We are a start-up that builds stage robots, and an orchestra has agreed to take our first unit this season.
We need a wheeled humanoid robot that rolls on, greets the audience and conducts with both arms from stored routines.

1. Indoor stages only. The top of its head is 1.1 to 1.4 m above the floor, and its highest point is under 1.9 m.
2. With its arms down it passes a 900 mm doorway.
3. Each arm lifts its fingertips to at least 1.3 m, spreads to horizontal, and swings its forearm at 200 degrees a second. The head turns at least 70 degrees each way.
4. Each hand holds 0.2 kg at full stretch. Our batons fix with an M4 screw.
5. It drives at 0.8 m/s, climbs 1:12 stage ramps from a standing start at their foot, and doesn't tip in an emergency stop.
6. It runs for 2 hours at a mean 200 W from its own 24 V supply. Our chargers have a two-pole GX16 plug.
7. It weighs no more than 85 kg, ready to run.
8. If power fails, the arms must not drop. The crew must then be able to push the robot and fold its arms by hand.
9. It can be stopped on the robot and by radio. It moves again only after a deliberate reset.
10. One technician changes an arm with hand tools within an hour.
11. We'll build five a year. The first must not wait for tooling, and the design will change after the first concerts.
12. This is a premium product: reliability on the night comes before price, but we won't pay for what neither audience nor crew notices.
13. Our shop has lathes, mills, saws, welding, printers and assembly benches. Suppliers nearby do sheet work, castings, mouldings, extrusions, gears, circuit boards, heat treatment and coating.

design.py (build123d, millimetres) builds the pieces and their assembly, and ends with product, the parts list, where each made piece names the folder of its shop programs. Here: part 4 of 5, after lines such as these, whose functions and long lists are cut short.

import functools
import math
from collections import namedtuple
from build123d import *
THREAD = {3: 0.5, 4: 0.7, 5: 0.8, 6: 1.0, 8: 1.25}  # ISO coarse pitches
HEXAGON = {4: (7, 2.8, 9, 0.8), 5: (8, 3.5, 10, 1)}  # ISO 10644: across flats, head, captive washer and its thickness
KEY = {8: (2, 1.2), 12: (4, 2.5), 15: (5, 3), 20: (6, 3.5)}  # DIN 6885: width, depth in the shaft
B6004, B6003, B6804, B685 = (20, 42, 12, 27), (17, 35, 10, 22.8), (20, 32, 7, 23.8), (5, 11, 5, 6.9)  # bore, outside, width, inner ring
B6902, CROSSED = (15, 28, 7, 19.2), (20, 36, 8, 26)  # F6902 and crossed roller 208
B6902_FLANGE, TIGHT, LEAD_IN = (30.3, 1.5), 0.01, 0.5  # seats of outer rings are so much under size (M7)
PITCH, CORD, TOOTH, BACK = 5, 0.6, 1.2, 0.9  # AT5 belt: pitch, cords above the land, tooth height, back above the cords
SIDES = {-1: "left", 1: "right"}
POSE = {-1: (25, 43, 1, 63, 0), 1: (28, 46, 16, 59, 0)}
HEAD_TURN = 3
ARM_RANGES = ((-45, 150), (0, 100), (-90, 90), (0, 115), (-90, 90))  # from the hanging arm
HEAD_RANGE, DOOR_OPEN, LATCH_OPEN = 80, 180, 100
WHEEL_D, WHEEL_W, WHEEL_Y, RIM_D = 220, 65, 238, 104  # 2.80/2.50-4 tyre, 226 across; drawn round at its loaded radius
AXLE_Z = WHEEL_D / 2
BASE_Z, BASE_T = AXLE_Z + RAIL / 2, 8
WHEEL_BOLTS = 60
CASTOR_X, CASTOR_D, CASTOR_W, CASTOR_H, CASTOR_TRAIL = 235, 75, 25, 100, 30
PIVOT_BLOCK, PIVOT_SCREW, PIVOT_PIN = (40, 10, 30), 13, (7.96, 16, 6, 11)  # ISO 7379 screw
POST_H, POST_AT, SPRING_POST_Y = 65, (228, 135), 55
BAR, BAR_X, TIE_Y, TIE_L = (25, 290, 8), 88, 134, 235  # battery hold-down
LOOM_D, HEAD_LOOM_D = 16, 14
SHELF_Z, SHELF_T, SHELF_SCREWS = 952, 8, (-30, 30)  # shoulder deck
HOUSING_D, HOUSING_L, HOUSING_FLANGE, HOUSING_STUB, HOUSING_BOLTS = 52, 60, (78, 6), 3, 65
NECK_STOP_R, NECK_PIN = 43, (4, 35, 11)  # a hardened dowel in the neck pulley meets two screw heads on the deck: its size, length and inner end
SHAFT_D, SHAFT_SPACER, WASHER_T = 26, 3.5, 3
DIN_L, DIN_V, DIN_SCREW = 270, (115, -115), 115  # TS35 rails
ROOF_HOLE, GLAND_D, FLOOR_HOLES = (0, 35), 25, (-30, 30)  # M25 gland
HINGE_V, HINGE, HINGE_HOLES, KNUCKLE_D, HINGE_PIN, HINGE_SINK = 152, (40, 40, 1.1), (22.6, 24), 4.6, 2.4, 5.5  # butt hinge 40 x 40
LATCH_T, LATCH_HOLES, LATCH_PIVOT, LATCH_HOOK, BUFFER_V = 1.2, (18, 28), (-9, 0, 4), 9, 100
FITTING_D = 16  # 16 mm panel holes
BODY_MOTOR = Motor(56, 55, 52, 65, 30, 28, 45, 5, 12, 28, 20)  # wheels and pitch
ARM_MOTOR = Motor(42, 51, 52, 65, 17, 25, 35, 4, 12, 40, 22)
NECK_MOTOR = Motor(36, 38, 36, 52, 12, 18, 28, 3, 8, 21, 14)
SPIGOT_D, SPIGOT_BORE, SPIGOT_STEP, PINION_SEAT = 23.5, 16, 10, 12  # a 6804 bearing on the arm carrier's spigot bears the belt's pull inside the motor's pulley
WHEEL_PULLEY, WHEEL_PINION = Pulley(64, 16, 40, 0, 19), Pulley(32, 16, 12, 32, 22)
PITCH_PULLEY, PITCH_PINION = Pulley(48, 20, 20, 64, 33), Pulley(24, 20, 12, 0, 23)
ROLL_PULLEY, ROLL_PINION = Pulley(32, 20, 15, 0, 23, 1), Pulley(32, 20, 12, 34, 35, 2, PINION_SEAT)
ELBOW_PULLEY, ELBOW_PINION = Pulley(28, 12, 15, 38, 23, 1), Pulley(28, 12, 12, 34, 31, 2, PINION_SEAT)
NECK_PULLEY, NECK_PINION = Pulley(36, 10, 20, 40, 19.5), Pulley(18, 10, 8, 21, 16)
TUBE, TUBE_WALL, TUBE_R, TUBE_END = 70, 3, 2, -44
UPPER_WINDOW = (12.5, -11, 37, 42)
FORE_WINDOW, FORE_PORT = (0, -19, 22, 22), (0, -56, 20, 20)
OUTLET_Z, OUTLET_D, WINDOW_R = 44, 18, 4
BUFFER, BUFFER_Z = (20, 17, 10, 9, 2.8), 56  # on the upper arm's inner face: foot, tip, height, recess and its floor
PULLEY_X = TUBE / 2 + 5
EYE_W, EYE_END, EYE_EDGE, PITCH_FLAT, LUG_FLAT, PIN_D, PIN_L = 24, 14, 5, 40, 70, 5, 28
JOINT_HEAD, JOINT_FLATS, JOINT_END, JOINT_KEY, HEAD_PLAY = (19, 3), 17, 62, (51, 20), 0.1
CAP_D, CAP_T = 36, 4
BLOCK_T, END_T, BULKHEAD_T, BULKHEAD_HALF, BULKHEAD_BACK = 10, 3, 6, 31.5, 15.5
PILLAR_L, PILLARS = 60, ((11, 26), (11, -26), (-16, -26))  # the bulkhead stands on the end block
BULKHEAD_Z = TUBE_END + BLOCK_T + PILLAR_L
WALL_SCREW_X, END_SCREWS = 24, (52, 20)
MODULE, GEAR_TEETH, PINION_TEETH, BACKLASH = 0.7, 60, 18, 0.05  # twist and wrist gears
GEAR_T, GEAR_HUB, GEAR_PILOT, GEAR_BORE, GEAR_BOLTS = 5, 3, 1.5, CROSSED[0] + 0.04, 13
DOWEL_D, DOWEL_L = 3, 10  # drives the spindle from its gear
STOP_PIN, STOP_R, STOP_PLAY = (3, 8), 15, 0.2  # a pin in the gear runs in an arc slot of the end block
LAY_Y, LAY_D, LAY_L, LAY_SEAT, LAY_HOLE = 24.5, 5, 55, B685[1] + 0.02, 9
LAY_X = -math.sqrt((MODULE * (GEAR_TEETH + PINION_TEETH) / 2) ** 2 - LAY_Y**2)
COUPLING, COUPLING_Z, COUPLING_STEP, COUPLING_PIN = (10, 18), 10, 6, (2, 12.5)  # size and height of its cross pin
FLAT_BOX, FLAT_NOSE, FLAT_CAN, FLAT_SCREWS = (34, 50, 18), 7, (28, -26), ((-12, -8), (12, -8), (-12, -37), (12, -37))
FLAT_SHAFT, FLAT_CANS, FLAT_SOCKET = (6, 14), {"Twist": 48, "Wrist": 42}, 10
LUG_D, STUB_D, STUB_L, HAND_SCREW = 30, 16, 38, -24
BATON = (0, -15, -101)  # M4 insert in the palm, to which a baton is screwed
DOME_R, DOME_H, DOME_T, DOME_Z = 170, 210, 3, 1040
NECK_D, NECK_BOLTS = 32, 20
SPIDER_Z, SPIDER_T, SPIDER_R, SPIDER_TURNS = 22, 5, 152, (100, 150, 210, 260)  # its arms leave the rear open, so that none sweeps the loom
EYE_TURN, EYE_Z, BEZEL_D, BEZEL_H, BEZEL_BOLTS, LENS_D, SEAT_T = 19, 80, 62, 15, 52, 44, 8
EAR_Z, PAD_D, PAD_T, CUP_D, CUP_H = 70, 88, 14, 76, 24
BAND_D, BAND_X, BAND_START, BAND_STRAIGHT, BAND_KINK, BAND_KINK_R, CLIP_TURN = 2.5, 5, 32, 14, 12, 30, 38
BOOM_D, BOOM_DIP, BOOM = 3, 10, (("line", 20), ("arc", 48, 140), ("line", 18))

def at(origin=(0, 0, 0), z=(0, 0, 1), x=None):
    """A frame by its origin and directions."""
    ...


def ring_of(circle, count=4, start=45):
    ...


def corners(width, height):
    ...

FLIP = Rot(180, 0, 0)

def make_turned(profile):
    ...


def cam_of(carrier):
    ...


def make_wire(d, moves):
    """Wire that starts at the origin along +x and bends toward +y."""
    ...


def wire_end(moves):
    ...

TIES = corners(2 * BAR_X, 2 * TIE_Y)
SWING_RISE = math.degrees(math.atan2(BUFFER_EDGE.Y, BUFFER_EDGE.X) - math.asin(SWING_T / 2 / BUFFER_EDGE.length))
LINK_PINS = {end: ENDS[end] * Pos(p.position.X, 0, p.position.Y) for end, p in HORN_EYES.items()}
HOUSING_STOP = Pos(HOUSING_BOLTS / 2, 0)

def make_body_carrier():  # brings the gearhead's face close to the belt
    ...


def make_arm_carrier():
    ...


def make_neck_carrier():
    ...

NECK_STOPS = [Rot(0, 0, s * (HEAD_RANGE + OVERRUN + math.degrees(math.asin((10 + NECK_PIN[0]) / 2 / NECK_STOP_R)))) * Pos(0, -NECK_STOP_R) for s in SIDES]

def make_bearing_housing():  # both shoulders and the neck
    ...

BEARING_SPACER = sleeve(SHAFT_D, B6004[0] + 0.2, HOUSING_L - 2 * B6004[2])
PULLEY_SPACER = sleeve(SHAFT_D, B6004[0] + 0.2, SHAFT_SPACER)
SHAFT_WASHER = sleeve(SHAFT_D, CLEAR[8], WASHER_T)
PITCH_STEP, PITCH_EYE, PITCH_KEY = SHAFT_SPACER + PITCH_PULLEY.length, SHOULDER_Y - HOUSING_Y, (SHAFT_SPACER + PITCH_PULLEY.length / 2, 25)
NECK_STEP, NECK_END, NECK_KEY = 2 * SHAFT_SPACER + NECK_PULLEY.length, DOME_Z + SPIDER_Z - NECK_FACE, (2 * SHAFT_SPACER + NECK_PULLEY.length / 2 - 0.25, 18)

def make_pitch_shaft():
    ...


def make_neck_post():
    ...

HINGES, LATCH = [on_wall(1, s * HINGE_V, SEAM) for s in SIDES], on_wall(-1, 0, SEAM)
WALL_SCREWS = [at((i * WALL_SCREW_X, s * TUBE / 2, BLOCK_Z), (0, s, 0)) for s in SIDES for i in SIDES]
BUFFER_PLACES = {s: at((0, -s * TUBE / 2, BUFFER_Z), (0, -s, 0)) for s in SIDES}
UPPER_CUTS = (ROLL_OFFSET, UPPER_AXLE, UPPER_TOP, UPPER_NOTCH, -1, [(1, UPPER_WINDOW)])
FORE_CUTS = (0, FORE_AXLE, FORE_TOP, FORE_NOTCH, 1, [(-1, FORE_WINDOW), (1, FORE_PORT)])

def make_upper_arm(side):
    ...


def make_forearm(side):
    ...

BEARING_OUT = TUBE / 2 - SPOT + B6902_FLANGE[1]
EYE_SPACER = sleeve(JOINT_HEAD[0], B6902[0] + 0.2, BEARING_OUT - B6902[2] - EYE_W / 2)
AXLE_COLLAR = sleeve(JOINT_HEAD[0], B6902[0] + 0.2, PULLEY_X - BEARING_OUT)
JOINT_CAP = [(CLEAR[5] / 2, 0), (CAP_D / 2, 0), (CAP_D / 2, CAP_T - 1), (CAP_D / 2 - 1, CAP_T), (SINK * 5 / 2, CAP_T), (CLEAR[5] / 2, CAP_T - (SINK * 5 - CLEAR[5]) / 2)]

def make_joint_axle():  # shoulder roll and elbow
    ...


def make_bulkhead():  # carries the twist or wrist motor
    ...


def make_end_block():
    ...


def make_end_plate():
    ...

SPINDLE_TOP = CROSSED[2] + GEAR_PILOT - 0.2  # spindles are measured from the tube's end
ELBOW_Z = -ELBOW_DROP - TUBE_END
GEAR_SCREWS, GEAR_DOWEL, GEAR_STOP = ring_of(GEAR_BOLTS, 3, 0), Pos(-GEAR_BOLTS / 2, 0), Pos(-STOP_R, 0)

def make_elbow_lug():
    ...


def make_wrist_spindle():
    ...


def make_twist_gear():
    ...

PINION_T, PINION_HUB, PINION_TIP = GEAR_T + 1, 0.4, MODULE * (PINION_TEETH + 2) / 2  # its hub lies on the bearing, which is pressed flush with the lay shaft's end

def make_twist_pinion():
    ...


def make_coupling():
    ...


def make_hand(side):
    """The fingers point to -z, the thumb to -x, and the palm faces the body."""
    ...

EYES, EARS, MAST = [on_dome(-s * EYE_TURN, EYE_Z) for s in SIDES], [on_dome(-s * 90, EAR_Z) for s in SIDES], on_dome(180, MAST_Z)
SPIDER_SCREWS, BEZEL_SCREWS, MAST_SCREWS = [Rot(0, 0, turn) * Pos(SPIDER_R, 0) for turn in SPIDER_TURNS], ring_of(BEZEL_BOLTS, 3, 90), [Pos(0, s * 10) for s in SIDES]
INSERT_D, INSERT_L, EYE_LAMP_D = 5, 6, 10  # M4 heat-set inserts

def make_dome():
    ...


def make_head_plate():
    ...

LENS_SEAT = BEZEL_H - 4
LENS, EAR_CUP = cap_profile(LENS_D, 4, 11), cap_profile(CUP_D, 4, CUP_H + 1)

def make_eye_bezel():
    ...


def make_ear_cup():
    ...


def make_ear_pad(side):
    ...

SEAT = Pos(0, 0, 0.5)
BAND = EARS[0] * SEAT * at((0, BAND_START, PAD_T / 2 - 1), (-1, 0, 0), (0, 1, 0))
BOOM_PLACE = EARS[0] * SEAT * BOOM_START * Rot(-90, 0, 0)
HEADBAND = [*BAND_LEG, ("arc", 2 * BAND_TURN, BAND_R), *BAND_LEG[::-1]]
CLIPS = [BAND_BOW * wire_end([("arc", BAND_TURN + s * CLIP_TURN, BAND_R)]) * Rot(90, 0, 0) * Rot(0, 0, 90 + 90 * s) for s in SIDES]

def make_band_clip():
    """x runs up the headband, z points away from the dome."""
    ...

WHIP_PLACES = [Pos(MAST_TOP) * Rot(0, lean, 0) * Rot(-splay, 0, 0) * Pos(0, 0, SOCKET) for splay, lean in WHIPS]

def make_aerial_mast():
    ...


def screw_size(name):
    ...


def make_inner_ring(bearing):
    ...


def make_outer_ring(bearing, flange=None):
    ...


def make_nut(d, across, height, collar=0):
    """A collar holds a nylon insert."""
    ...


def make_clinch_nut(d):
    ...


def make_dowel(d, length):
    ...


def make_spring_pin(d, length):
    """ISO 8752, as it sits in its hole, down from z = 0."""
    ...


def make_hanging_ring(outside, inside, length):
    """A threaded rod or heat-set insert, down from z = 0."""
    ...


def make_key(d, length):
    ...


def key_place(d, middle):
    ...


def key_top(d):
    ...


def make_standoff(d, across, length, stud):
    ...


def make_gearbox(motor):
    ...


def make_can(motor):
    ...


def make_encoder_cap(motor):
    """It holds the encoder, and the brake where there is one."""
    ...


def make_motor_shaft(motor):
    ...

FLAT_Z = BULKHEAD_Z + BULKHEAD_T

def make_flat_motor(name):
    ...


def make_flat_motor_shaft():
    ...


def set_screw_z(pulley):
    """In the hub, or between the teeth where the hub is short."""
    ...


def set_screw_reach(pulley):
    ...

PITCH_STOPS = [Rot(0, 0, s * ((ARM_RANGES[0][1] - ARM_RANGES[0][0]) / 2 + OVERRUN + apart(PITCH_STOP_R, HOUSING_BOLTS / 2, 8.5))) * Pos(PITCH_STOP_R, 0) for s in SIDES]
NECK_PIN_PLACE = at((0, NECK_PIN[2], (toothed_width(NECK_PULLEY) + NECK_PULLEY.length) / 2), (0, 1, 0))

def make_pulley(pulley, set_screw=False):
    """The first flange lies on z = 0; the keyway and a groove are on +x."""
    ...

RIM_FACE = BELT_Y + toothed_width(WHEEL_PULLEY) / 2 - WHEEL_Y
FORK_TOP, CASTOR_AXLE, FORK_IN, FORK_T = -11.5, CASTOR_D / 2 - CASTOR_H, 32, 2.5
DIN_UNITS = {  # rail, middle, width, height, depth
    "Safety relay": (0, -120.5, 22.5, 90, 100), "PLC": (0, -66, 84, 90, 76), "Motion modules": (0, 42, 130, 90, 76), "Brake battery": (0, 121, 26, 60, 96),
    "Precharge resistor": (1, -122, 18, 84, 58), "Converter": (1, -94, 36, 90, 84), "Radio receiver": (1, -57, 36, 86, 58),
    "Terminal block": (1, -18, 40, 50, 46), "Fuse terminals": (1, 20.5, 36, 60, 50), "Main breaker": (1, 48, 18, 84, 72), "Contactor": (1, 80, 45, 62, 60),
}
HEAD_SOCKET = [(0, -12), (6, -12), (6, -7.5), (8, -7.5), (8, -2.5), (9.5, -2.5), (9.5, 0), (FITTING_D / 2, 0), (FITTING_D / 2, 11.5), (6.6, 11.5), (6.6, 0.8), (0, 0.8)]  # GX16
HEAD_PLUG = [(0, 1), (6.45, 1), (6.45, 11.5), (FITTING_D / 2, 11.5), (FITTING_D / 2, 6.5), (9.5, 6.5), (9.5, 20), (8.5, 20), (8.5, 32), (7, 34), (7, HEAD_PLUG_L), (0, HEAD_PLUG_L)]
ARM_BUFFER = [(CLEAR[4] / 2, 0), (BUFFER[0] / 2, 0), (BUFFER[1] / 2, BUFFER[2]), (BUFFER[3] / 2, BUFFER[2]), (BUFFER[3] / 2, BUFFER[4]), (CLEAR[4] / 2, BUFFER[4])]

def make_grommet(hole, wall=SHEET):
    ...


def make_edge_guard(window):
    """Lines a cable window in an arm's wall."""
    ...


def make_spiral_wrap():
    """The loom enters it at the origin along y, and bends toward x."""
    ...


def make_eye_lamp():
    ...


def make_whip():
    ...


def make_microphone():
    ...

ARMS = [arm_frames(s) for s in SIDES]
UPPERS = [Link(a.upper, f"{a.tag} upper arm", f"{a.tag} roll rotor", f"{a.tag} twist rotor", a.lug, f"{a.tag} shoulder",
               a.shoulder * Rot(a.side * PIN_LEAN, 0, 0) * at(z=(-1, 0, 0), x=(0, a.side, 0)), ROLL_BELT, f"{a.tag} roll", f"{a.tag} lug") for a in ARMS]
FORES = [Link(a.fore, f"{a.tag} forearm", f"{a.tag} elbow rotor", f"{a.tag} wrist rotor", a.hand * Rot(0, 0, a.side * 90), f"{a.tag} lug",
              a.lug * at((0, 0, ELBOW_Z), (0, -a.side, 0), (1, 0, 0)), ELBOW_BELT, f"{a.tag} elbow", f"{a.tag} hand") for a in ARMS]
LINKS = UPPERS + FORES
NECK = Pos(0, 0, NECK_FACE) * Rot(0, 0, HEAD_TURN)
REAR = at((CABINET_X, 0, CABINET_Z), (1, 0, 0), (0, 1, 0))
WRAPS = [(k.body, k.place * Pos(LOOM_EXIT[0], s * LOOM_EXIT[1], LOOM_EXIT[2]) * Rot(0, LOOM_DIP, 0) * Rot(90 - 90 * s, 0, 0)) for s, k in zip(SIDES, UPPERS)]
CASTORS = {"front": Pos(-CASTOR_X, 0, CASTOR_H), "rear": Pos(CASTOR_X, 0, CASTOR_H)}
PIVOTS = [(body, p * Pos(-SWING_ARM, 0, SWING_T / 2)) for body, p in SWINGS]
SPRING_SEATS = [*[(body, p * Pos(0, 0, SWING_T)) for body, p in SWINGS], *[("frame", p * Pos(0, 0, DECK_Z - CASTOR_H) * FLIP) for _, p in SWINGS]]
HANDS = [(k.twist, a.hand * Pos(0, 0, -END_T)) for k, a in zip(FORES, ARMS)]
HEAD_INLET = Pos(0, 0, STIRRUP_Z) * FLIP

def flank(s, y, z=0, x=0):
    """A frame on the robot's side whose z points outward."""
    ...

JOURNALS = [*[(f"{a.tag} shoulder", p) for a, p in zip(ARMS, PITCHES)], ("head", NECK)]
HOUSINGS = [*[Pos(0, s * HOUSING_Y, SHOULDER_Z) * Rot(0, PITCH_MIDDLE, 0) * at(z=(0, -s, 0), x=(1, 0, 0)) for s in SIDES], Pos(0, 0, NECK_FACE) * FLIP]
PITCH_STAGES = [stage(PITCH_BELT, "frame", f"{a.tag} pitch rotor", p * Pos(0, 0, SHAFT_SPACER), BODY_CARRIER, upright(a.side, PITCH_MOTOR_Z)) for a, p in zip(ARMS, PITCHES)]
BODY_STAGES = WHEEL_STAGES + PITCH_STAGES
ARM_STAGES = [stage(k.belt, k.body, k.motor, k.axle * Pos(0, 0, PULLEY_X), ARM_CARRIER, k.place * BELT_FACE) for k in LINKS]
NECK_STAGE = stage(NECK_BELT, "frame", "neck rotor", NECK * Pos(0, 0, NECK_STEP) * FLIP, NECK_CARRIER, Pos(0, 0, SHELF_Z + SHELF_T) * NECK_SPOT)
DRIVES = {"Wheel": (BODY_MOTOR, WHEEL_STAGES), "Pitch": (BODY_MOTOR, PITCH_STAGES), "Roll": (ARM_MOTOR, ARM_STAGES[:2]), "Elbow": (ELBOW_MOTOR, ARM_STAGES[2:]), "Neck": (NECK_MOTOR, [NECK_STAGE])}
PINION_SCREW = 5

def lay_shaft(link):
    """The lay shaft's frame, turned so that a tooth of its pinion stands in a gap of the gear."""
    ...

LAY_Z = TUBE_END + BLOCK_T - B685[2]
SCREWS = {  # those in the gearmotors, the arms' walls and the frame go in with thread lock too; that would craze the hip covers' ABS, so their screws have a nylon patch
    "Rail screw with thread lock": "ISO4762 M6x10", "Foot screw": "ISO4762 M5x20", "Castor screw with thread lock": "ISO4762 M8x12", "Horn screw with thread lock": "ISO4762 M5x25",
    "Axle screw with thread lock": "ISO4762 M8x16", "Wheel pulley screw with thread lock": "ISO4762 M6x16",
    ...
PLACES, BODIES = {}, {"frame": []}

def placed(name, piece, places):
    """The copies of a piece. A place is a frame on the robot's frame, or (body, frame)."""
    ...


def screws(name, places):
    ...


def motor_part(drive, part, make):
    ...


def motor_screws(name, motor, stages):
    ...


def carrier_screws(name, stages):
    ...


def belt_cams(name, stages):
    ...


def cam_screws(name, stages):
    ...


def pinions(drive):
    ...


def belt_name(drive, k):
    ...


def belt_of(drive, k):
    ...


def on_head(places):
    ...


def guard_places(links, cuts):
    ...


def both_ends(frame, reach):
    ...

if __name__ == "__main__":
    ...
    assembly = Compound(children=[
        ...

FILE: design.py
        *motor_part("Elbow", "encoder", make_encoder_cap),  # Elbow motor encoder
        *motor_part("Elbow", "shaft", make_motor_shaft),  # Elbow motor shaft
        *pinions("Elbow"),  # Elbow motor pulley
        *motor_part("Neck", "gearbox", make_gearbox),  # Neck motor gearbox
        *motor_part("Neck", "can", make_can),  # Neck motor can
        *motor_part("Neck", "encoder", make_encoder_cap),  # Neck motor encoder
        *motor_part("Neck", "shaft", make_motor_shaft),  # Neck motor shaft
        *pinions("Neck"),  # Neck motor pulley
        *placed("Body carrier", make_body_carrier(), [d.mount for d in BODY_STAGES]),  # Body carrier
        *placed("Arm carrier", make_arm_carrier(), [(d.body, d.mount) for d in ARM_STAGES]),  # Arm carrier
        *placed("Neck carrier", make_neck_carrier(), [NECK_STAGE.mount]),  # Neck carrier
        *motor_screws("Body motor screw", BODY_MOTOR, BODY_STAGES),  # Body motor screw
        *motor_screws("Arm motor screw", ARM_MOTOR, ARM_STAGES),  # Arm motor screw
        *motor_screws("Neck motor screw", NECK_MOTOR, [NECK_STAGE]),  # Neck motor screw
        *carrier_screws("Body carrier screw", BODY_STAGES),  # Body carrier screw
        *carrier_screws("Arm carrier screw", ARM_STAGES),  # Arm carrier screw
        *carrier_screws("Neck carrier screw", [NECK_STAGE]),  # Neck carrier screw
        *belt_cams("Body belt cam", BODY_STAGES),  # Body belt cam
        *belt_cams("Belt cam", ARM_STAGES),  # Belt cam
        *cam_screws("Body cam screw", BODY_STAGES),  # Body cam screw
        *cam_screws("Cam screw", ARM_STAGES),  # Cam screw
        *placed("Cam nut", make_clinch_nut(4), [(d.body, d.mount * cam_of(d.carrier) * Pos(0, 0, -TUBE_WALL) * FLIP) for d in ARM_STAGES]),  # Cam nut
        *placed("Pinion bearing inner", make_inner_ring(B6804), [(d.body, d.mount * Pos(0, 0, SPIGOT_STEP)) for d in ARM_STAGES]),  # Pinion bearing inner
        *placed("Pinion bearing outer", make_outer_ring(B6804), [(d.rotor, d.mount * Pos(0, 0, SPIGOT_STEP)) for d in ARM_STAGES]),  # Pinion bearing outer
        *screws("Pulley set screw with thread lock", [(d.rotor, d.pinion * at((key_top(d.belt.pinion.bore) + PINION_SCREW, 0, set_screw_z(d.belt.pinion)), (1, 0, 0))) for _, row in DRIVES.values() for d in row]),  # Pulley set screw with thread lock
        *belt_of("Wheel", 0),  # Left wheel belt
        *belt_of("Wheel", 1),  # Right wheel belt
        *belt_of("Pitch", 0),  # Left pitch belt
        *belt_of("Pitch", 1),  # Right pitch belt
        *belt_of("Roll", 0),  # Left roll belt
        *belt_of("Roll", 1),  # Right roll belt
        *belt_of("Elbow", 0),  # Left elbow belt
        *belt_of("Elbow", 1),  # Right elbow belt
        *belt_of("Neck", 0),  # Neck belt
        *placed("Bearing housing", make_bearing_housing(), HOUSINGS),  # Bearing housing
        *screws("Housing screw", [h * Pos(0, 0, HOUSING_STUB) * p * FLIP for h in HOUSINGS[:2] for p in ring_of(HOUSING_BOLTS)]),  # Housing screw
        *screws("Housing stop screw", [h * Pos(0, 0, HOUSING_STUB) * HOUSING_STOP * FLIP for h in HOUSINGS[:2]]),  # Housing stop screw
        *screws("Neck housing screw", [Pos(0, 0, SHELF_Z - HOUSING_FLANGE[1]) * p * FLIP for p in ring_of(HOUSING_BOLTS)]),  # Neck housing screw
        *screws("Neck stop screw", [Pos(0, 0, SHELF_Z + SHELF_T) * p for p in NECK_STOPS]),  # Neck stop screw
        *placed("Shaft bearing outer", make_outer_ring(B6004), [h * Pos(0, 0, z) for h in HOUSINGS for z in (0, HOUSING_L - B6004[2])]),  # Shaft bearing outer
        *placed("Shaft bearing inner", make_inner_ring(B6004), [(body, p * FLIP * Pos(0, 0, z)) for body, p in JOURNALS for z in (0, HOUSING_L - B6004[2])]),  # Shaft bearing inner
        *placed("Bearing spacer", make_turned(BEARING_SPACER), [(body, p * FLIP * Pos(0, 0, B6004[2])) for body, p in JOURNALS]),  # Bearing spacer
        *placed("Shaft washer", make_turned(SHAFT_WASHER), [(body, p * FLIP * Pos(0, 0, HOUSING_L)) for body, p in JOURNALS]),  # Shaft washer
        *screws("Shaft screw with thread lock", [(body, p * FLIP * Pos(0, 0, HOUSING_L + WASHER_T)) for body, p in JOURNALS]),  # Shaft screw with thread lock
        *placed("Pulley spacer", make_turned(PULLEY_SPACER), [*JOURNALS, ("head", NECK * Pos(0, 0, SHAFT_SPACER))]),  # Pulley spacer
        *placed("Pitch shaft", make_pitch_shaft(), JOURNALS[:2]),  # Pitch shaft
        *placed("Pitch key", make_key(B6004[0], PITCH_KEY[1]), [(body, p * key_place(B6004[0], PITCH_KEY[0])) for body, p in JOURNALS[:2]]),  # Pitch key
        *placed("Pitch pulley", make_pulley(PITCH_PULLEY), [(k.holder, d.pulley) for k, d in zip(UPPERS, PITCH_STAGES)]),  # Pitch pulley
        *screws("Pitch stop screw", [(k.holder, d.pulley * p * FLIP) for k, d in zip(UPPERS, PITCH_STAGES) for p in PITCH_STOPS]),  # Pitch stop screw
        *placed("Left upper arm", make_upper_arm(-1), [(UPPERS[0].body, UPPERS[0].place)]),  # Left upper arm
        *placed("Right upper arm", make_upper_arm(1), [(UPPERS[1].body, UPPERS[1].place)]),  # Right upper arm
        *placed("Left forearm", make_forearm(-1), [(FORES[0].body, FORES[0].place)]),  # Left forearm
        *placed("Right forearm", make_forearm(1), [(FORES[1].body, FORES[1].place)]),  # Right forearm
        *placed("Arm grommet", make_grommet(OUTLET_D, TUBE_WALL), [(k.body, k.place * at((TUBE / 2, 0, OUTLET_Z), (1, 0, 0))) for k in LINKS]),  # Arm grommet
        *placed("Arm buffer", make_turned(ARM_BUFFER), [(k.body, k.place * BUFFER_PLACES[s]) for s, k in zip(SIDES, UPPERS)]),  # Arm buffer
        *screws("Buffer screw", [(k.body, k.place * BUFFER_PLACES[s] * Pos(0, 0, BUFFER[4])) for s, k in zip(SIDES, UPPERS)]),  # Buffer screw
        *placed("Buffer nut", make_clinch_nut(4), [(k.body, k.place * BUFFER_PLACES[s] * Pos(0, 0, -TUBE_WALL) * FLIP) for s, k in zip(SIDES, UPPERS)]),  # Buffer nut
        *placed("Upper arm edge guard", make_edge_guard(UPPER_WINDOW), guard_places(UPPERS, UPPER_CUTS)),  # Upper arm edge guard
        *placed("Spiral wrap", make_spiral_wrap(), WRAPS),  # Spiral wrap
        *placed("Forearm edge guard", make_edge_guard(FORE_WINDOW), guard_places(FORES, FORE_CUTS)),  # Forearm edge guard
        *placed("Joint axle", make_joint_axle(), [(k.holder, k.axle) for k in LINKS]),  # Joint axle
        *placed("Axle pin", make_spring_pin(PIN_D, PIN_L), [(k.holder, k.axle * at((PIN_L / 2, 0, 0), (1, 0, 0))) for k in LINKS]),  # Axle pin
        *placed("Axle key", make_key(B6902[0], JOINT_KEY[1]), [(k.holder, k.axle * key_place(B6902[0], JOINT_KEY[0])) for k in LINKS]),  # Axle key
        *placed("Eye spacer", make_turned(EYE_SPACER), [(k.holder, p) for k in LINKS for p in both_ends(k.axle, EYE_W / 2)]),  # Eye spacer
        *placed("Joint bearing inner", make_inner_ring(B6902), [(k.holder, p * FLIP) for k in LINKS for p in both_ends(k.axle, BEARING_OUT)]),  # Joint bearing inner
        *placed("Joint bearing outer", make_outer_ring(B6902, B6902_FLANGE), [(k.body, p * FLIP) for k in LINKS for p in both_ends(k.axle, BEARING_OUT)]),  # Joint bearing outer
        *placed("Axle collar", make_turned(AXLE_COLLAR), [(k.holder, k.axle * Pos(0, 0, BEARING_OUT)) for k in LINKS]),  # Axle collar
        *placed("Roll pulley", make_pulley(ROLL_PULLEY), [(k.holder, d.pulley) for k, d in zip(UPPERS, ARM_STAGES)]),  # Roll pulley
        *placed("Elbow pulley", make_pulley(ELBOW_PULLEY), [(k.holder, d.pulley) for k, d in zip(FORES, ARM_STAGES[2:])]),  # Elbow pulley
        *placed("Shoulder cap", make_turned(JOINT_CAP), [(k.holder, k.axle * Pos(0, 0, PULLEY_X + ROLL_PULLEY.length)) for k in UPPERS]),  # Shoulder cap
        *placed("Elbow cap", make_turned(JOINT_CAP), [(k.holder, k.axle * Pos(0, 0, PULLEY_X + ELBOW_PULLEY.length)) for k in FORES]),  # Elbow cap
        *screws("Cap screw with thread lock", [(k.holder, k.axle * Pos(0, 0, PULLEY_X + k.belt.pulley.length + CAP_T)) for k in LINKS]),  # Cap screw with thread lock
        *placed("Bulkhead", make_bulkhead(), [(k.body, k.place * Pos(0, 0, BULKHEAD_Z)) for k in LINKS]),  # Bulkhead
        *placed("Bulkhead pillar", make_standoff(3, 5.5, PILLAR_L, 6), [(k.body, k.place * Pos(x, y, TUBE_END + BLOCK_T)) for k in LINKS for x, y in PILLARS]),  # Bulkhead pillar
        *screws("Pillar screw", [(k.body, k.place * Pos(x, y, FLAT_Z)) for k in LINKS for x, y in PILLARS]),  # Pillar screw
        *placed("Twist motor", make_flat_motor("Twist"), [(k.body, k.place * Pos(LAY_X, LAY_Y, FLAT_Z)) for k in UPPERS]),  # Twist motor
        *placed("Wrist motor", make_flat_motor("Wrist"), [(k.body, k.place * Pos(LAY_X, LAY_Y, FLAT_Z)) for k in FORES]),  # Wrist motor
        *placed("Twist motor shaft", make_flat_motor_shaft(), [(k.lay, lay_shaft(k) * Pos(0, 0, FLAT_Z)) for k in UPPERS]),  # Twist motor shaft
        *placed("Wrist motor shaft", make_flat_motor_shaft(), [(k.lay, lay_shaft(k) * Pos(0, 0, FLAT_Z)) for k in FORES]),  # Wrist motor shaft
        *screws("Twist motor screw", [(k.body, k.place * Pos(LAY_X + x, LAY_Y + y, BULKHEAD_Z) * FLIP) for k in LINKS for x, y in FLAT_SCREWS]),  # Twist motor screw
        *placed("Coupling", make_coupling(), [(k.lay, lay_shaft(k) * Pos(0, 0, COUPLING_Z)) for k in LINKS]),  # Coupling
        *placed("Coupling pin", make_spring_pin(COUPLING_PIN[0], COUPLING[0]), [(k.lay, lay_shaft(k) * at((COUPLING[0] / 2, 0, COUPLING_Z + COUPLING_PIN[1]), (1, 0, 0))) for k in LINKS]),  # Coupling pin
        *placed("Lay shaft", make_dowel(LAY_D, LAY_L), [(k.lay, lay_shaft(k) * Pos(0, 0, LAY_Z)) for k in LINKS]),  # Lay shaft
        *placed("Twist pinion", make_twist_pinion(), [(k.lay, lay_shaft(k) * Pos(0, 0, TUBE_END + CROSSED[2] + GEAR_HUB + GEAR_T - PINION_T)) for k in LINKS]),  # Twist pinion
        *placed("Lay bearing inner", make_inner_ring(B685), [(k.lay, lay_shaft(k) * Pos(0, 0, LAY_Z)) for k in LINKS]),  # Lay bearing inner
        *placed("Lay bearing outer", make_outer_ring(B685), [(k.body, lay_shaft(k) * Pos(0, 0, LAY_Z)) for k in LINKS]),  # Lay bearing outer
        *placed("End block", make_end_block(), [(k.body, k.place * Pos(0, 0, TUBE_END)) for k in LINKS]),  # End block
        *placed("End plate", make_end_plate(), [(k.body, k.place * Pos(0, 0, TUBE_END) * FLIP) for k in LINKS]),  # End plate
        *screws("End plate screw", [(k.body, k.place * Pos(0, 0, TUBE_END - END_T) * p * FLIP) for k in LINKS for p in corners(*END_SCREWS)]),  # End plate screw
        *screws("Wall screw", [(k.body, k.place * p) for k in LINKS for p in WALL_SCREWS]),  # Wall screw
        *placed("Twist bearing outer", make_outer_ring(CROSSED), [(k.body, k.place * Pos(0, 0, TUBE_END)) for k in LINKS]),  # Twist bearing outer
        *placed("Twist bearing inner", make_inner_ring(CROSSED), [(k.twist, k.output) for k in LINKS]),  # Twist bearing inner
        *placed("Twist gear", make_twist_gear(), [(k.twist, k.output * Pos(0, 0, CROSSED[2])) for k in LINKS]),  # Twist gear
        *screws("Gear screw with thread lock", [(k.twist, k.output * p * Pos(0, 0, CROSSED[2] + GEAR_HUB + GEAR_T)) for k in LINKS for p in GEAR_SCREWS]),  # Gear screw with thread lock
        *placed("Gear dowel", make_dowel(DOWEL_D, DOWEL_L), [(k.twist, k.output * GEAR_DOWEL * Pos(0, 0, SPINDLE_TOP - DOWEL_L / 2)) for k in LINKS]),  # Gear dowel
        *placed("Stop pin", make_spring_pin(*STOP_PIN), [(k.twist, k.output * GEAR_STOP * Pos(0, 0, CROSSED[2] + 0.5 + STOP_PIN[1])) for k in LINKS]),  # Stop pin
        *placed("Elbow lug", make_elbow_lug(), [(k.twist, k.output) for k in UPPERS]),  # Elbow lug
        *placed("Wrist spindle", make_wrist_spindle(), [(k.twist, k.output) for k in FORES]),  # Wrist spindle
        *placed("Left hand", make_hand(-1), HANDS[:1]),  # Left hand
        *placed("Right hand", make_hand(1), HANDS[1:]),  # Right hand
        *placed("Palm insert", make_hanging_ring(INSERT_D, 4, INSERT_L), [(body, p * flank(-s, -BATON[1], BATON[2], BATON[0])) for s, (body, p) in zip(SIDES, HANDS)]),  # Palm insert
        *screws("Hand screw with thread lock", [(body, p * flank(s, 14, HAND_SCREW)) for s, (body, p) in zip(SIDES, HANDS)]),  # Hand screw with thread lock
        *placed("Neck post", make_neck_post(), [("head", NECK)]),  # Neck post
        *placed("Neck key", make_key(B6004[0], NECK_KEY[1]), [("head", NECK * key_place(B6004[0], NECK_KEY[0]))]),  # Neck key
        *placed("Neck pulley", make_pulley(NECK_PULLEY), [("head", NECK_STAGE.pulley)]),  # Neck pulley
        *placed("Neck stop pin", make_dowel(*NECK_PIN[:2]), [("head", NECK_STAGE.pulley * NECK_PIN_PLACE)]),  # Neck stop pin
        *placed("Head plate", make_head_plate(), on_head([Pos(0, 0, SPIDER_Z)])),  # Head plate
        *screws("Head plate screw with thread lock", on_head(Pos(0, 0, SPIDER_Z + SPIDER_T) * p for p in ring_of(NECK_BOLTS))),  # Head plate screw with thread lock
        *placed("Dome", make_dome(), on_head([Location()])),  # Dome
        *screws("Dome screw", on_head(Pos(0, 0, SPIDER_Z) * p * FLIP for p in SPIDER_SCREWS)),  # Dome screw
        *placed("Head socket", make_turned(HEAD_SOCKET), on_head([HEAD_INLET])),  # Head socket
        *placed("Head socket nut", make_nut(FITTING_D, 19, 3), on_head([HEAD_INLET * Pos(0, 0, DOME_T)])),  # Head socket nut
        *placed("Head plug", make_turned(HEAD_PLUG), on_head([HEAD_INLET])),  # Head plug
        *placed("Insert", make_hanging_ring(INSERT_D, 4, INSERT_L), on_head([*[Pos(0, 0, SPIDER_Z + SPIDER_T) * p * FLIP for p in SPIDER_SCREWS], *[MAST * SEAT * p * FLIP for p in MAST_SCREWS], *WHIP_PLACES])),  # Insert
        *placed("Eye bezel", make_eye_bezel(), on_head(p * SEAT for p in EYES)),  # Eye bezel
        *placed("Eye lens", make_turned(LENS), on_head(p * SEAT * Pos(0, 0, LENS_SEAT) for p in EYES)),  # Eye lens
        *placed("Eye lamp", make_eye_lamp(), on_head(p * SEAT for p in EYES)),  # Eye lamp
        *screws("Bezel screw", on_head(p * SEAT * q * Pos(0, 0, -SEAT_T) * FLIP for p in EYES for q in BEZEL_SCREWS)),  # Bezel screw
        *placed("Left ear pad", make_ear_pad(-1), on_head([EARS[0] * SEAT])),  # Left ear pad
        *placed("Right ear pad", make_ear_pad(1), on_head([EARS[1] * SEAT])),  # Right ear pad
        *placed("Ear cup", make_ear_cup(), on_head(p * SEAT * Pos(0, 0, PAD_T - 2) for p in EARS)),  # Ear cup
        *screws("Ear screw with thread lock", on_head(p * SEAT * Pos(0, 0, -SEAT_T) * FLIP for p in EARS)),  # Ear screw with thread lock
        *placed("Headband wire", make_wire(BAND_D, HEADBAND), on_head(BAND * Pos(0, 0, s * BAND_X) for s in SIDES)),  # Headband wire
        *placed("Headband clip", make_band_clip(), on_head(CLIPS)),  # Headband clip
        *placed("Microphone boom", make_wire(BOOM_D, BOOM), on_head([BOOM_PLACE])),  # Microphone boom
        *placed("Microphone", make_microphone(), on_head([BOOM_PLACE * wire_end(BOOM) * Rot(0, 90, 0)])),  # Microphone
        *placed("Aerial mast", make_aerial_mast(), on_head([Location()])),  # Aerial mast
        *screws("Mast screw", on_head(MAST * SEAT * p * Pos(0, 0, -SEAT_T) * FLIP for p in MAST_SCREWS)),  # Mast screw
        *placed("Aerial", make_whip(), on_head(WHIP_PLACES)),  # Aerial
    ])

    # ============================================================ pieces
    ALU, ALU_SHEET = "aluminium 6061-T6", "aluminium 5052-H32"
    STEEL, FREE_STEEL, CASE_STEEL = "steel C45", "free-cutting steel 11SMnPb30", "case-hardening steel 16MnCr5"
    WHITE, RED, BLACK = "white paint", "#b81424 paint", "black plastic"
    MADE = {
        (ALU, WHITE): ["Side plate", "Left upper arm", "Right upper arm", "Left forearm", "Right forearm", "End plate", "Elbow lug", "Wrist spindle", "Elbow cap", "Back plate", "Body carrier", "Arm carrier"],
        (ALU, "aluminium"): ["Base plate", "Battery bar", "Shoulder deck", "Breast rib", "Bulkhead", "End block", "Head plate", "Ear cup", "Axle spacer", "Hub spacer", "Bearing spacer", "Pulley spacer", "Eye spacer", "Axle collar",
                             "Axle keeper", "Castor arm", "Front castor horn", "Rear castor horn", "Castor link", "Pivot block", "Spring seat", "Neck carrier", "Belt cam", "Body belt cam"],
        (ALU, "black paint"): ["Bearing housing", "Neck post"], (ALU, "#e0142c paint"): ["Shoulder cap"], (ALU, "#4c5428 paint"): ["Eye bezel"],
        (ALU_SHEET, WHITE): ["Bumper rim", "Bumper skirt", "Breast plate", "Cabinet", "Cabinet door"], ("ABS", "white plastic"): ["Front hip cover", "Rear hip cover"],
        (ALU_SHEET, RED): ["Collar"], (ALU_SHEET, "grey paint"): ["Deck"], ("mild steel S235", "#2c4a30 paint"): ["Rail"],
        (STEEL, "steel"): ["Wheel axle", "Pitch shaft", "Joint axle"], (CASE_STEEL, "steel"): ["Twist gear", "Twist pinion"],
        (FREE_STEEL, "steel"): ["Axle washer", "Shaft washer", "Coupling"], ("spring steel", "steel"): ["Castor spring"],
        ("stainless steel 304", "stainless steel"): ["Headband wire"], ("stainless steel 304", "black paint"): ["Microphone boom"],
        ("PA12", WHITE): ["Dome", "Left hand", "Right hand"], ("PA12", BLACK): ["Aerial mast", "Headband clip", "Left ear pad", "Right ear pad"],
        ("acrylic", "#e0a818 plastic"): ["Eye lens"], ("rubber", "black rubber"): ["Battery mat", "Castor buffer"], ("FR4", "green"): ["Driver board", "Wheel driver board"],
    }
    pieces = {name: {"folder": name.lower().replace(" ", "_"), "material": material, "finish": finish} for (material, finish), names in MADE.items() for name in names}
    pieces["Shoulder cap"]["folder"] = pieces["Elbow cap"]["folder"] = "joint_cap"
    pieces["Headband wire"]["flexible"] = True
    pieces |= {name: {"bought": size} for name, size in SCREWS.items() if not size.startswith(("ISO10644", "ISO14581"))}
    pieces |= {name: {"bought": size} for name, size in {
        "Battery tie rod": f"ROD M6x{TIE_L}", "Battery nut": "ISO7040 M6", "Clip nut": "ISO10511 M4", "Link washer": "ISO7089 M8", "Board standoff": "STANDOFF M3x10", "Insert": "INSERT M4x6", "Cabinet nut": "CLINCH M4", "Hinge nut": "CLINCH M3", "Door nut": "CLINCH M3",
        "Gear dowel": f"ISO2338 {DOWEL_D}x{DOWEL_L}", "Lay shaft": f"ISO2338 {LAY_D}x{LAY_L}", "Palm insert": "INSERT M4x6", "Cam nut": "CLINCH M4", "Buffer nut": "CLINCH M4",
        **{f"{name} bearing {ring}": f"BEARING {size}" for name, size in (("Wheel", 6003), ("Shaft", 6004), ("Lay", 685), ("Pinion", 6804)) for ring in ("inner", "outer")}}.items()}

    def thread(d, start, end, male=False, pitch=None):
        return {"male": male, "d": d, "pitch": pitch or THREAD[d], "from": list(start), "to": list(end)}

    def holes(d, places, z0, z1):
        return [thread(d, (p.position.X, p.position.Y, z0), (p.position.X, p.position.Y, z1)) for p in places]

    pieces["Base plate"]["threads"] = holes(6, TIES, BASE_T, 0)

    def buy(unit, *parts):
        """The parts of a bought unit: name, material, finish, grams and its threads."""
        for name, material, finish, grams, *threads in parts:
            pieces[name] = {"bought": unit, "material": material, "finish": finish, "grams": grams} | ({"threads": threads[0]} if threads else {})

    for name, grams in (("Body carrier screw", 5.1), ("Arm carrier screw", 4.5), ("Neck carrier screw", 2.2)):
        d, length = screw_size(SCREWS[name])
        buy(f"hexagon screw with captive washer ISO 10644 M{d}x{length}, class 10.9", (name, "steel", "zinc steel", grams, [thread(d, (0, 0, 0), (0, 0, HEXAGON[d][3] - length), True)]))
    buy("countersunk screw ISO 14581 M3x5, class 8.8", ("Hinge screw", "steel", "zinc steel", 0.3, [thread(3, (0, 0, -1.3), (0, 0, -5), True)]))
    for name, (d, length), grams in (("Axle pin", (PIN_D, PIN_L), 2.7), ("Coupling pin", (COUPLING_PIN[0], COUPLING[0]), 0.2), ("Stop pin", STOP_PIN, 0.3)):
        buy(f"slotted spring pin ISO 8752 {d} x {length}, heavy duty", (name, "spring steel", "blackened steel", grams))
    buy(f"hardened dowel pin {NECK_PIN[0]} m6 x {NECK_PIN[1]}, ISO 8734 A", ("Neck stop pin", "hardened steel", "steel", 3.4))
    for name in ("Pivot", "Link"):
        buy("shoulder screw 8 x 16, M6, ISO 7379, 12.9", (f"{name} screw with thread lock", "steel", "blackened steel", 13, [thread(PIVOT_PIN[2], (0, 0, -2.6), (0, 0, -PIVOT_PIN[3]), True)]))
        buy("flanged sintered bush 8 x 12 x 12, flange 16 x 2", (f"{name} bush", "sintered bronze SINT-A50, oil-soaked", "bronze", 6.14))

    def pulley_name(p):
        flanges = ("one flange", "two flanges")[p.flanges - 1]
        return f"timing pulley AT5, {p.teeth} teeth, {p.belt} mm belt, {flanges}, bore {p.bore}, " + (f"web with 4 holes on {WHEEL_BOLTS}" if p is WHEEL_PULLEY else "with keyway") + ", bored for a bearing" * bool(p.seat)

    # The multi-turn encoders count the motors' turns without power (Wiegand wire), so every joint's angle is known at switch-on.
    ENCODER = "multi-turn absolute encoder RS-485"
    GEARMOTORS = {  # name, and the grams of gearbox, can, cap, shaft and pulley
        "Wheel": ("planetary gear motor 56 mm, 24 V, 70 W, 26:1, 170 rpm, 3.5 N m, ball bearings for 630 N at 12 mm, encoder RS-485, power-off brake 0.4 N m", 620, 560, 190, 50, 100),
        "Pitch": (f"planetary gear motor 56 mm, 24 V, 70 W, 91:1, 52 rpm, 9 N m, ball bearings for 900 N at 12 mm, {ENCODER}, power-off brake 0.15 N m", 680, 560, 190, 50, 170),
        "Roll": (f"planetary gear motor 42 mm gearhead on 52 mm motor, 24 V, 70 W, 186:1, 25 rpm, 15 N m, {ENCODER}, power-off brake 0.1 N m", 330, 470, 100, 50, 315),
        "Elbow": (f"planetary gear motor 42 mm gearhead on 52 mm motor, 24 V, 40 W, 91:1, 45 rpm, 6 N m, {ENCODER}, power-off brake 0.1 N m", 290, 420, 100, 47, 70),
        "Neck": (f"planetary gear motor 36 mm, 24 V, 10 W, 100:1, 40 rpm, 1.5 N m, {ENCODER}", 170, 200, 20, 15, 22),
    }
    STEEL_PULLEYS = (PITCH_PINION, ROLL_PINION, ROLL_PULLEY)  # their keys press with up to 110 MPa
    for drive, (unit, box, can, cap, shaft, pinion) in GEARMOTORS.items():
        motor, stages = DRIVES[drive]
        seen, belt = drive in ("Roll", "Elbow"), stages[0].belt
        buy(f"{unit}, keyed socket, brushed, suppressed", (f"{drive} motor gearbox", "steel", "steel", box, holes(motor.screw, ring_of(motor.bolts), 0, -10)), (f"{drive} motor can", "steel", RED if seen else "black paint", can),
            (f"{drive} motor encoder", "ABS", "white plastic" if seen else BLACK, cap), (f"{drive} motor shaft", STEEL, "steel", shaft))
        buy(pulley_name(belt.pinion), (f"{drive} motor pulley", STEEL if belt.pinion in STEEL_PULLEYS else ALU, WHITE if seen else "black paint", pinion,
                                       [thread(4, (key_top(belt.pinion.bore), 0, set_screw_z(belt.pinion)), (set_screw_reach(belt.pinion), 0, set_screw_z(belt.pinion)))]))
        for k in range(len(stages)):
            buy(f"timing belt AT5, {belt.pulley.belt} wide, steel cords, endless, {PITCH * belt.teeth} long", (belt_name(drive, k), "TPU", "#2c3432 rubber", round(belt.teeth * belt.pulley.belt * 0.017)))
            pieces[belt_name(drive, k)]["flexible"] = True
    for name, pulley, grams in (("Wheel", WHEEL_PULLEY, 190), ("Pitch", PITCH_PULLEY, 325), ("Roll", ROLL_PULLEY, 305), ("Elbow", ELBOW_PULLEY, 72), ("Neck", NECK_PULLEY, 90)):
        buy(pulley_name(pulley), (f"{name} pulley", STEEL if pulley in STEEL_PULLEYS else ALU, WHITE if name in ("Pitch", "Roll", "Elbow") else "aluminium", grams))
    pieces["Pitch pulley"]["threads"] = holes(5, PITCH_STOPS, 0, 14)
    for name, unit, grams in (("Twist", "60 rpm, 1.4 N m, power-off brake 0.02 N m", 190), ("Wrist", "135 rpm, 0.4 N m", 165)):
        buy(f"flat spur gear motor {FLAT_BOX[0]} x {FLAT_BOX[1]}, 24 V, 12 W, {unit}, {FLAT_SHAFT[0]} mm shaft with cross hole, {ENCODER}, keyed socket, brushed, suppressed",
            (f"{name} motor", "steel", "zinc steel", grams, holes(3, [Pos(p) for p in FLAT_SCREWS], 0, 6)), (f"{name} motor shaft", STEEL, "steel", 5))
    for name, d, length, grams in (("Pitch", 20, PITCH_KEY[1], 7), ("Neck", 20, NECK_KEY[1], 5), ("Axle", B6902[0], JOINT_KEY[1], 4)):
        buy(f"parallel key DIN 6885 A {KEY[d][0]}x{KEY[d][0]}x{length}", (f"{name} key", STEEL, "steel", grams))

    buy("flanged ball bearing F6902ZZ 15x28x7", ("Joint bearing inner", "bearing steel", "steel", 6), ("Joint bearing outer", "bearing steel", "steel", 12))
    buy("crossed roller bearing 20x36x8, sealed", ("Twist bearing inner", "bearing steel", "steel", 14), ("Twist bearing outer", "bearing steel", "steel", 26))
    buy("pneumatic wheel 2.80/2.50-4, 226 x 65, rim with drive flange", ("Tyre", "rubber", "black rubber", 700), ("Wheel rim", "aluminium A380", RED, 480, holes(6, ring_of(WHEEL_BOLTS), RIM_FACE, RIM_FACE + 11.5)))
    buy("plate castor with red polyurethane wheel 75 x 25, 100 high, 75 kg", ("Castor plate", "steel", "zinc steel", 153), ("Castor fork", "steel", "zinc steel", 194), ("Castor wheel", "polyurethane", "#b81424 plastic", 87),
        ("Castor hub", "steel", "zinc steel", 20))
    for name, d, length, stud, grams in (("Deck post", 5, POST_H, BASE_T, 10), ("Bulkhead pillar", 3, PILLAR_L, 6, 4)):
        buy(f"hexagon standoff M{d}x{length}, male and female", (name, ALU, "aluminium", grams, [thread(d, (0, 0, 0), (0, 0, -stud), True), thread(d, (0, 0, length), (0, 0, length - 2 * d - 2))]))
    buy("sealed lead-acid battery 12 V 45 Ah, JIS B24 case", ("Battery", "PP and lead", "white plastic", 12000))
    buy("battery pole clamp with cable lug", ("Pole clamp", "brass", "zinc steel", 60))
    buy("battery pole clamp with cover and 40 A fuse", ("Fused pole clamp", "brass", "#b81424 plastic", 80))
    buy("tube lamp 24 V 3 W, 14 x 300, with holders", ("Tube lamp", "acrylic", "white plastic", 40), ("Lamp holder", "ABS", BLACK, 5, holes(3, [Location()], 0, 8)))
    buy("star knob 30 with stud M5x12", ("Collar knob", "PA6", BLACK, 12, [thread(5, (0, 0, 0), (0, 0, -12), True)]))
    buy(f"DIN rail TS35 x 7.5, {DIN_L} long", ("DIN rail", "steel", "zinc steel", 92))
    for name, unit, finish, grams in (
            ("PLC", "PLC 24 V 5 W, 32 transistor inputs and outputs", "grey plastic", 450), ("Motion modules", "PLC motion modules 24 V 6 W, 3 RS-485 ports for encoders, 20 analogue inputs of 1 Mohm, 32 PWM outputs", "grey plastic", 560),
            ("Converter", "isolated DC converter 24 V to 24 V 60 W", "aluminium", 260), ("Radio receiver", "radio control receiver 24 V 1 W with two-channel stop relay", "grey plastic", 130),
            ("Terminal block", "terminal block, 5 ways, 6 mm2, 41 A", "grey plastic", 80), ("Fuse terminals", "5 fuse terminals, with 5 x 20 fuses of 2.5 A, 6.3 A, 1 A, 1 A and 2 A slow, and a plain terminal", "grey plastic", 90),
            ("Brake battery", "NiMH battery 24 V 0.4 Ah, 3 A, with 4 A fuse and a charger that works above 26 V, in a rail housing", "grey plastic", 240),
            ("Main breaker", "DC circuit breaker (main fuse) 32 A", "white plastic", 120), ("Contactor", "DC contactor 24 V coil with diode, 40 A, with mirror contact", BLACK, 390),
            ("Safety relay", "safety relay 24 V 2 W, two channels, monitored manual reset with feedback loop, 3 NO 6 A, 1 NC", "#e8c020 plastic", 180), ("Precharge resistor", "wirewound resistor 6.8 ohm 25 W in a rail housing", "grey plastic", 60)):
        buy(unit, (name, "PC", finish, grams))
    for name, unit, finish in (("Stop button", "emergency stop button 16 mm, latching, 2 NC, 24 V 3 A", "#d01420 plastic"), ("Key switch", "key switch 16 mm, 24 V 3 A", "chrome"),
                               *[(f"{use} button", "push button 16 mm, momentary, 1 NO, 24 V 3 A", BLACK) for use in ("Brake", "Arm brake", "Reset")], ("Charging socket", "charging socket GX16, 2 poles, 7 A", "blackened steel")):
        buy(unit, (name, "PA6", finish, 22, [thread(FITTING_D, (0, 0, 0), (0, 0, -12), True, 1)]))
    for name in ("Panel nut", "Head socket nut"):
        buy("panel nut M16x1", (name, "brass", "nickel", 3, [thread(FITTING_D, (0, 0, 0), (0, 0, 3), False, 1)]))
    buy("panel socket GX16-6, keyed, 6 pins, 5 A", ("Head socket", "zinc", "nickel", 9, [thread(FITTING_D, (0, 0, 0), (0, 0, 11.5), True, 1)]))
    buy("cable plug GX16-6, keyed, 6 contacts, 5 A, with cable clamp", ("Head plug", "zinc", "nickel", 18, [thread(FITTING_D, (0, 0, 6.5), (0, 0, 11.5), False, 1)]))
    buy("cable gland M25 x 1.5, cable 9 to 17 mm, nylon", ("Loom gland", "PA6", BLACK, 15, [thread(GLAND_D, (0, 0, 0), (0, 0, -9), True, 1.5)]))
    buy("gland lock nut M25 x 1.5, nylon", ("Gland nut", "PA6", BLACK, 2, [thread(GLAND_D, (0, 0, 0), (0, 0, 5), False, 1.5)]))
    buy("screw-on rubber foot 20 x 10 with steel washer", ("Arm buffer", "rubber", "white rubber", 3))
    buy("rubber grommet for a 24 mm hole", ("Grommet", "rubber", "black rubber", 3))
    buy("rubber grommet for a 12 mm hole", ("Lead grommet", "rubber", "black rubber", 1))
    buy("rubber grommet for an 18 mm hole, 3 mm panel", ("Arm grommet", "rubber", "black rubber", 2))
    for name, length in (("Upper arm edge guard", 151), ("Forearm edge guard", 81)):
        buy(f"rubber edge guard for a 3 mm wall, cut to {length}", (name, "rubber", "black rubber", round(length * 0.01, 1)))
    buy("self-adhesive rubber edge guard for 1.5 mm sheet, cut to 40", ("Door buffer", "rubber", "black rubber", 0.6))
    buy("self-adhesive tie mount 19 x 19 with cable tie 3.6", ("Tie mount", "PA6", BLACK, 1))
    buy(f"cable clip DIN 3016, {LOOM_D} x 10", ("Loom clip", "steel", "zinc steel", 5))
    buy(f"spiral cable wrap for a {LOOM_D} mm loom, polyethylene", ("Spiral wrap", "PE", "#22263c plastic", 3))
    pieces["Spiral wrap"]["flexible"] = True
    buy("butt hinge 40 x 40 x 1.1, steel, 2 screws a leaf, 4 kg a pair", ("Hinge leaf", "steel", WHITE, 9.7), ("Hinge door leaf", "steel", WHITE, 7.6))
    buy("hook latch 30 with over-centre spring and keeper", ("Door latch", "steel", "zinc steel", 6), ("Latch lever", "steel", "zinc steel", 6), ("Latch keeper", "steel", "zinc steel", 5))
    buy("LED panel display 24 V 1 W, 100 x 22, snap-in", ("Display", "ABS", BLACK, 40))
    buy("panel keypad 5 x 5, four screws", ("Keypad", "PC", "light grey plastic", 35), ("Key mat", "silicone", "#b81424 rubber", 13))
    buy("panel voltmeter 15 V, 54 x 54, snap-in", ("Panel meter", "ABS", "white plastic", 55))
    buy("amber LED lamp 24 V 0.5 W with reflector", ("Eye lamp", "PC", "#f0c030 plastic", 6))
    buy("telescopic aerial 490 long with stud M4", ("Aerial", "brass", "chrome", 22, [thread(4, (0, 0, 0), (0, 0, -6), True)]))
    buy("foam microphone ball 28", ("Microphone", "foam", "black foam", 1))

    def each(name, k=0, of=1):
        """The copies of a piece, or the k-th of so many equal lots."""
        lot = len(PLACES[name]) // of
        return [f"{name}-{i + 1}" for i in range(k * lot, (k + 1) * lot)]

    def pairs(a, b, how):
        """Joins each copy of a to its copy of b; b may be several pieces."""
        mates = [copy for name in ([b] if isinstance(b, str) else b) for copy in each(name)]
        return [[copy, mates[i * len(mates) // len(PLACES[a])], how] for i, copy in enumerate(each(a))]

    TUBES = ["Left upper arm", "Right upper arm", "Left forearm", "Right forearm"]
    joins = [
        *pairs("Bumper rim", "Bumper skirt", "weld"), *pairs("Breast rib", "Breast plate", "glue"), *pairs("Battery mat", "Base plate", "glue"), *pairs("Pole clamp", "Battery", "clamp"),
        *pairs("Fused pole clamp", "Battery", "clamp"), *pairs("Gear dowel", ["Elbow lug", "Wrist spindle"], "press"), *pairs("Cabinet nut", "Back plate", "press"),
        *pairs("Hinge nut", ["Cabinet", "Cabinet door"], "press"), *pairs("Door buffer", "Cabinet", "glue"), *pairs("Tie mount", [*TUBES[2:], "Cabinet", "Cabinet door"], "glue"),
        *pairs("Cam nut", TUBES, "press"), *pairs("Buffer nut", TUBES[:2], "press"), *pairs("Pivot bush", "Pivot block", "press"), *pairs("Neck stop pin", "Neck pulley", "press"),
        *pairs("Link bush", "Castor link", "press"), *pairs("Castor buffer", "Base plate", "glue"), *pairs("Axle pin", "Joint axle", "press"),
        *pairs("Pinion bearing outer", ["Roll motor pulley", "Elbow motor pulley"], "press"), *pairs("Stop pin", "Twist gear", "press"), *pairs("Palm insert", ["Left hand", "Right hand"], "press"),
        *pairs("Coupling pin", "Coupling", "press"), *pairs("Coupling pin", ["Twist motor shaft", "Wrist motor shaft"], "press"),
        *pairs("Wheel bearing outer", "Wheel rim", "press"), *pairs("Shaft bearing outer", "Bearing housing", "press"), *pairs("Joint bearing outer", TUBES, "press"),
        *pairs("Twist bearing outer", "End block", "press"), *pairs("Lay bearing outer", "End block", "glue"), *pairs("Lay bearing inner", "Lay shaft", "press"),
        *pairs("Twist pinion", "Lay shaft", "press"), *pairs("Coupling", "Lay shaft", "press"), *pairs("Axle pin", ["Pitch shaft", "Elbow lug"], "press"),
        *pairs("Board standoff", "Back plate", "press"), *[[f"{name}-1", f"DIN rail-{unit[0] + 1}", "snap"] for name, unit in DIN_UNITS.items()],
        *pairs("Display", "Cabinet door", "snap"), *pairs("Panel meter", "Cabinet door", "snap"), *pairs("Door nut", "Cabinet door", "press"),
        *[[copy, "Dome-1" if i < len(SPIDER_SCREWS) else "Aerial mast-1", "press"] for i, copy in enumerate(each("Insert"))],
        *pairs("Eye lens", "Eye bezel", "glue"), *pairs("Eye lamp", "Dome", "glue"), *pairs("Microphone boom", "Left ear pad", "glue"), *pairs("Microphone", "Microphone boom", "glue"),
        *[[wire, mate, "glue"] for wire in each("Headband wire") for mate in ("Left ear pad-1", "Right ear pad-1", *each("Headband clip"))],
    ]

    # ============================================================ axes
    # Every axis that weight loads has a power-off brake on its motor: wheels, pitch, roll, twist and elbow. The wrist and the head are balanced.
    # The pitch brake holds 27 N m at the shoulder, twice the arm's weight; forced, it slips at 715 N in a belt whose teeth bear 810.
    # The controller keeps each axis within its range. Just past it pitch, twist, wrist and head meet their stop pins and screws, and roll and elbow the ends of their notches.
    joints, couples, drives = [], [], []

    def hinge(name, on, moves, place, way=(0, 0, 1), limits=None, pose=0, **words):
        joints.append({"name": name, "type": "hinge", "on": on, "moves": moves, "at": list(place.position), "axis": list((place * Pos(way)).position - place.position)}
                      | ({"range": [v - pose for v in limits]} if limits else {}) | words)

    def belted(joint, drive, k, rated, peak, speed, brake=False):
        d = DRIVES[drive][1][k]
        hinge(d.rotor, d.body, d.rotor, d.face)
        couples.append({"follows": d.rotor, "drive": joint, "between": [f"{drive} motor pulley-{k + 1}", f"{drive} pulley-{k + 1}"], "belt": belt_name(drive, k) + "-1"})
        drives.append({"joint": joint, "by": [f"{drive} motor gearbox-{k + 1}", f"{drive} motor shaft-{k + 1}"], "rated": rated, "peak": peak, "speed": speed, "brake": brake})

    def geared(joint, motor, k, side, rated, peak, speed, brake=False):
        link = LINKS[k]
        hinge(link.lay, link.body, link.lay, lay_shaft(link), (0, 0, side))
        couples.append({"follows": link.lay, "drive": joint, "ratio": -GEAR_TEETH / PINION_TEETH, "between": [f"Twist pinion-{k + 1}", f"Twist gear-{k + 1}"]})
        drives.append({"joint": joint, "by": [f"{motor} motor-{k % 2 + 1}", f"{motor} motor shaft-{k % 2 + 1}"], "rated": rated, "peak": peak, "speed": speed, "brake": brake})

    for k, (arm, upper, fore) in enumerate(zip(ARMS, UPPERS, FORES)):
        t, s = arm.tag, arm.side
        hinge(f"{t} wheel", "frame", f"{t} wheel", Pos(0, s * WHEEL_Y, AXLE_Z), (0, -1, 0))
        for (name, *where), limits, pose in zip((
                ("shoulder pitch", "frame", upper.holder, arm.shoulder, (0, 1, 0)), ("shoulder roll", upper.holder, upper.body, arm.shoulder, (s, 0, 0)), ("arm twist", upper.body, upper.twist, arm.lug, (0, 0, s)),
                ("elbow", fore.holder, fore.body, arm.lug * Pos(0, 0, ELBOW_Z), (0, 1, 0)), ("wrist", fore.body, fore.twist, arm.hand, (0, 0, s))), ARM_RANGES, POSE[s]):
            hinge(f"{t} {name}", *where, limits, pose)
        belted(f"{t} wheel", "Wheel", k, 6.6, 10, 510, True)
        belted(f"{t} shoulder pitch", "Pitch", k, 17, 22, 150, True)
        belted(f"{t} shoulder roll", "Roll", k, 14.3, 18, 120, True)
        geared(f"{t} arm twist", "Twist", k, s, 4.4, 5.5, 108, True)
        belted(f"{t} elbow", "Elbow", k, 5.7, 9, 240, True)
        geared(f"{t} wrist", "Wrist", k + 2, s, 1.2, 2, 240)
    hinge("head turn", "frame", "head", NECK, (0, 0, 1), (-HEAD_RANGE, HEAD_RANGE), HEAD_TURN)
    belted("head turn", "Neck", 0, 2.8, 4, 110)
    hinge("latch lever", "frame", "latch lever", REAR * LATCH * Pos(LATCH_PIVOT), (0, -1, 0), (0, LATCH_OPEN), holds_by=["Latch lever-1", "Door latch-1"])
    hinge("door", "frame", "door", REAR * HINGES[0] * Pos(0, 0, KNUCKLE_D / 2), (0, -1, 0), (0, DOOR_OPEN), after={"latch lever": LATCH_OPEN}, holds_by=["Latch lever-1", "Latch keeper-1"])
    # The link makes both castors rise together, so the tyres keep 245 N at the foot of a 1:12 ramp. A pitching body loads one castor only, which then has both springs
    # against it: 91 N m while it trails outward (the drives give 78 at their peak), and 110 N m while it trails inward (a skidding stop gives 91).
    stops, springs = [], []
    for k, (end, place) in enumerate(CASTORS.items()):
        swing, pivot = PIVOTS[k]
        hinge(swing, "frame", swing, pivot, (0, -1, 0), (0, SWING_RISE))
        stops += [{"joint": swing, "at": 0, "between": [f"Castor height screw with thread lock-{k + 1}", "Base plate-1"]}, {"joint": swing, "at": SWING_RISE, "between": [f"Castor arm-{k + 1}", f"Castor buffer-{k + 1}"]}]
        springs.append({"copy": f"Castor spring-{k + 1}", **{word: [body, list(p.position)] for word, (body, p) in zip(("from", "to"), SPRING_SEATS[k::2])}})
        hinge(f"{end} castor", swing, f"{end} castor", place)
        hinge(f"{end} castor wheel", f"{end} castor", f"{end} castor wheel", place * Pos(-CASTOR_TRAIL, 0, CASTOR_AXLE), (0, -1, 0))
    hinge("castor link", "rear castor arm", "castor link", LINK_PINS["rear"], (0, 1, 0))
    loops = [{"between": ["castor link", "front castor arm"], "at": list(LINK_PINS["front"].position), "axis": [0, 1, 0]}]
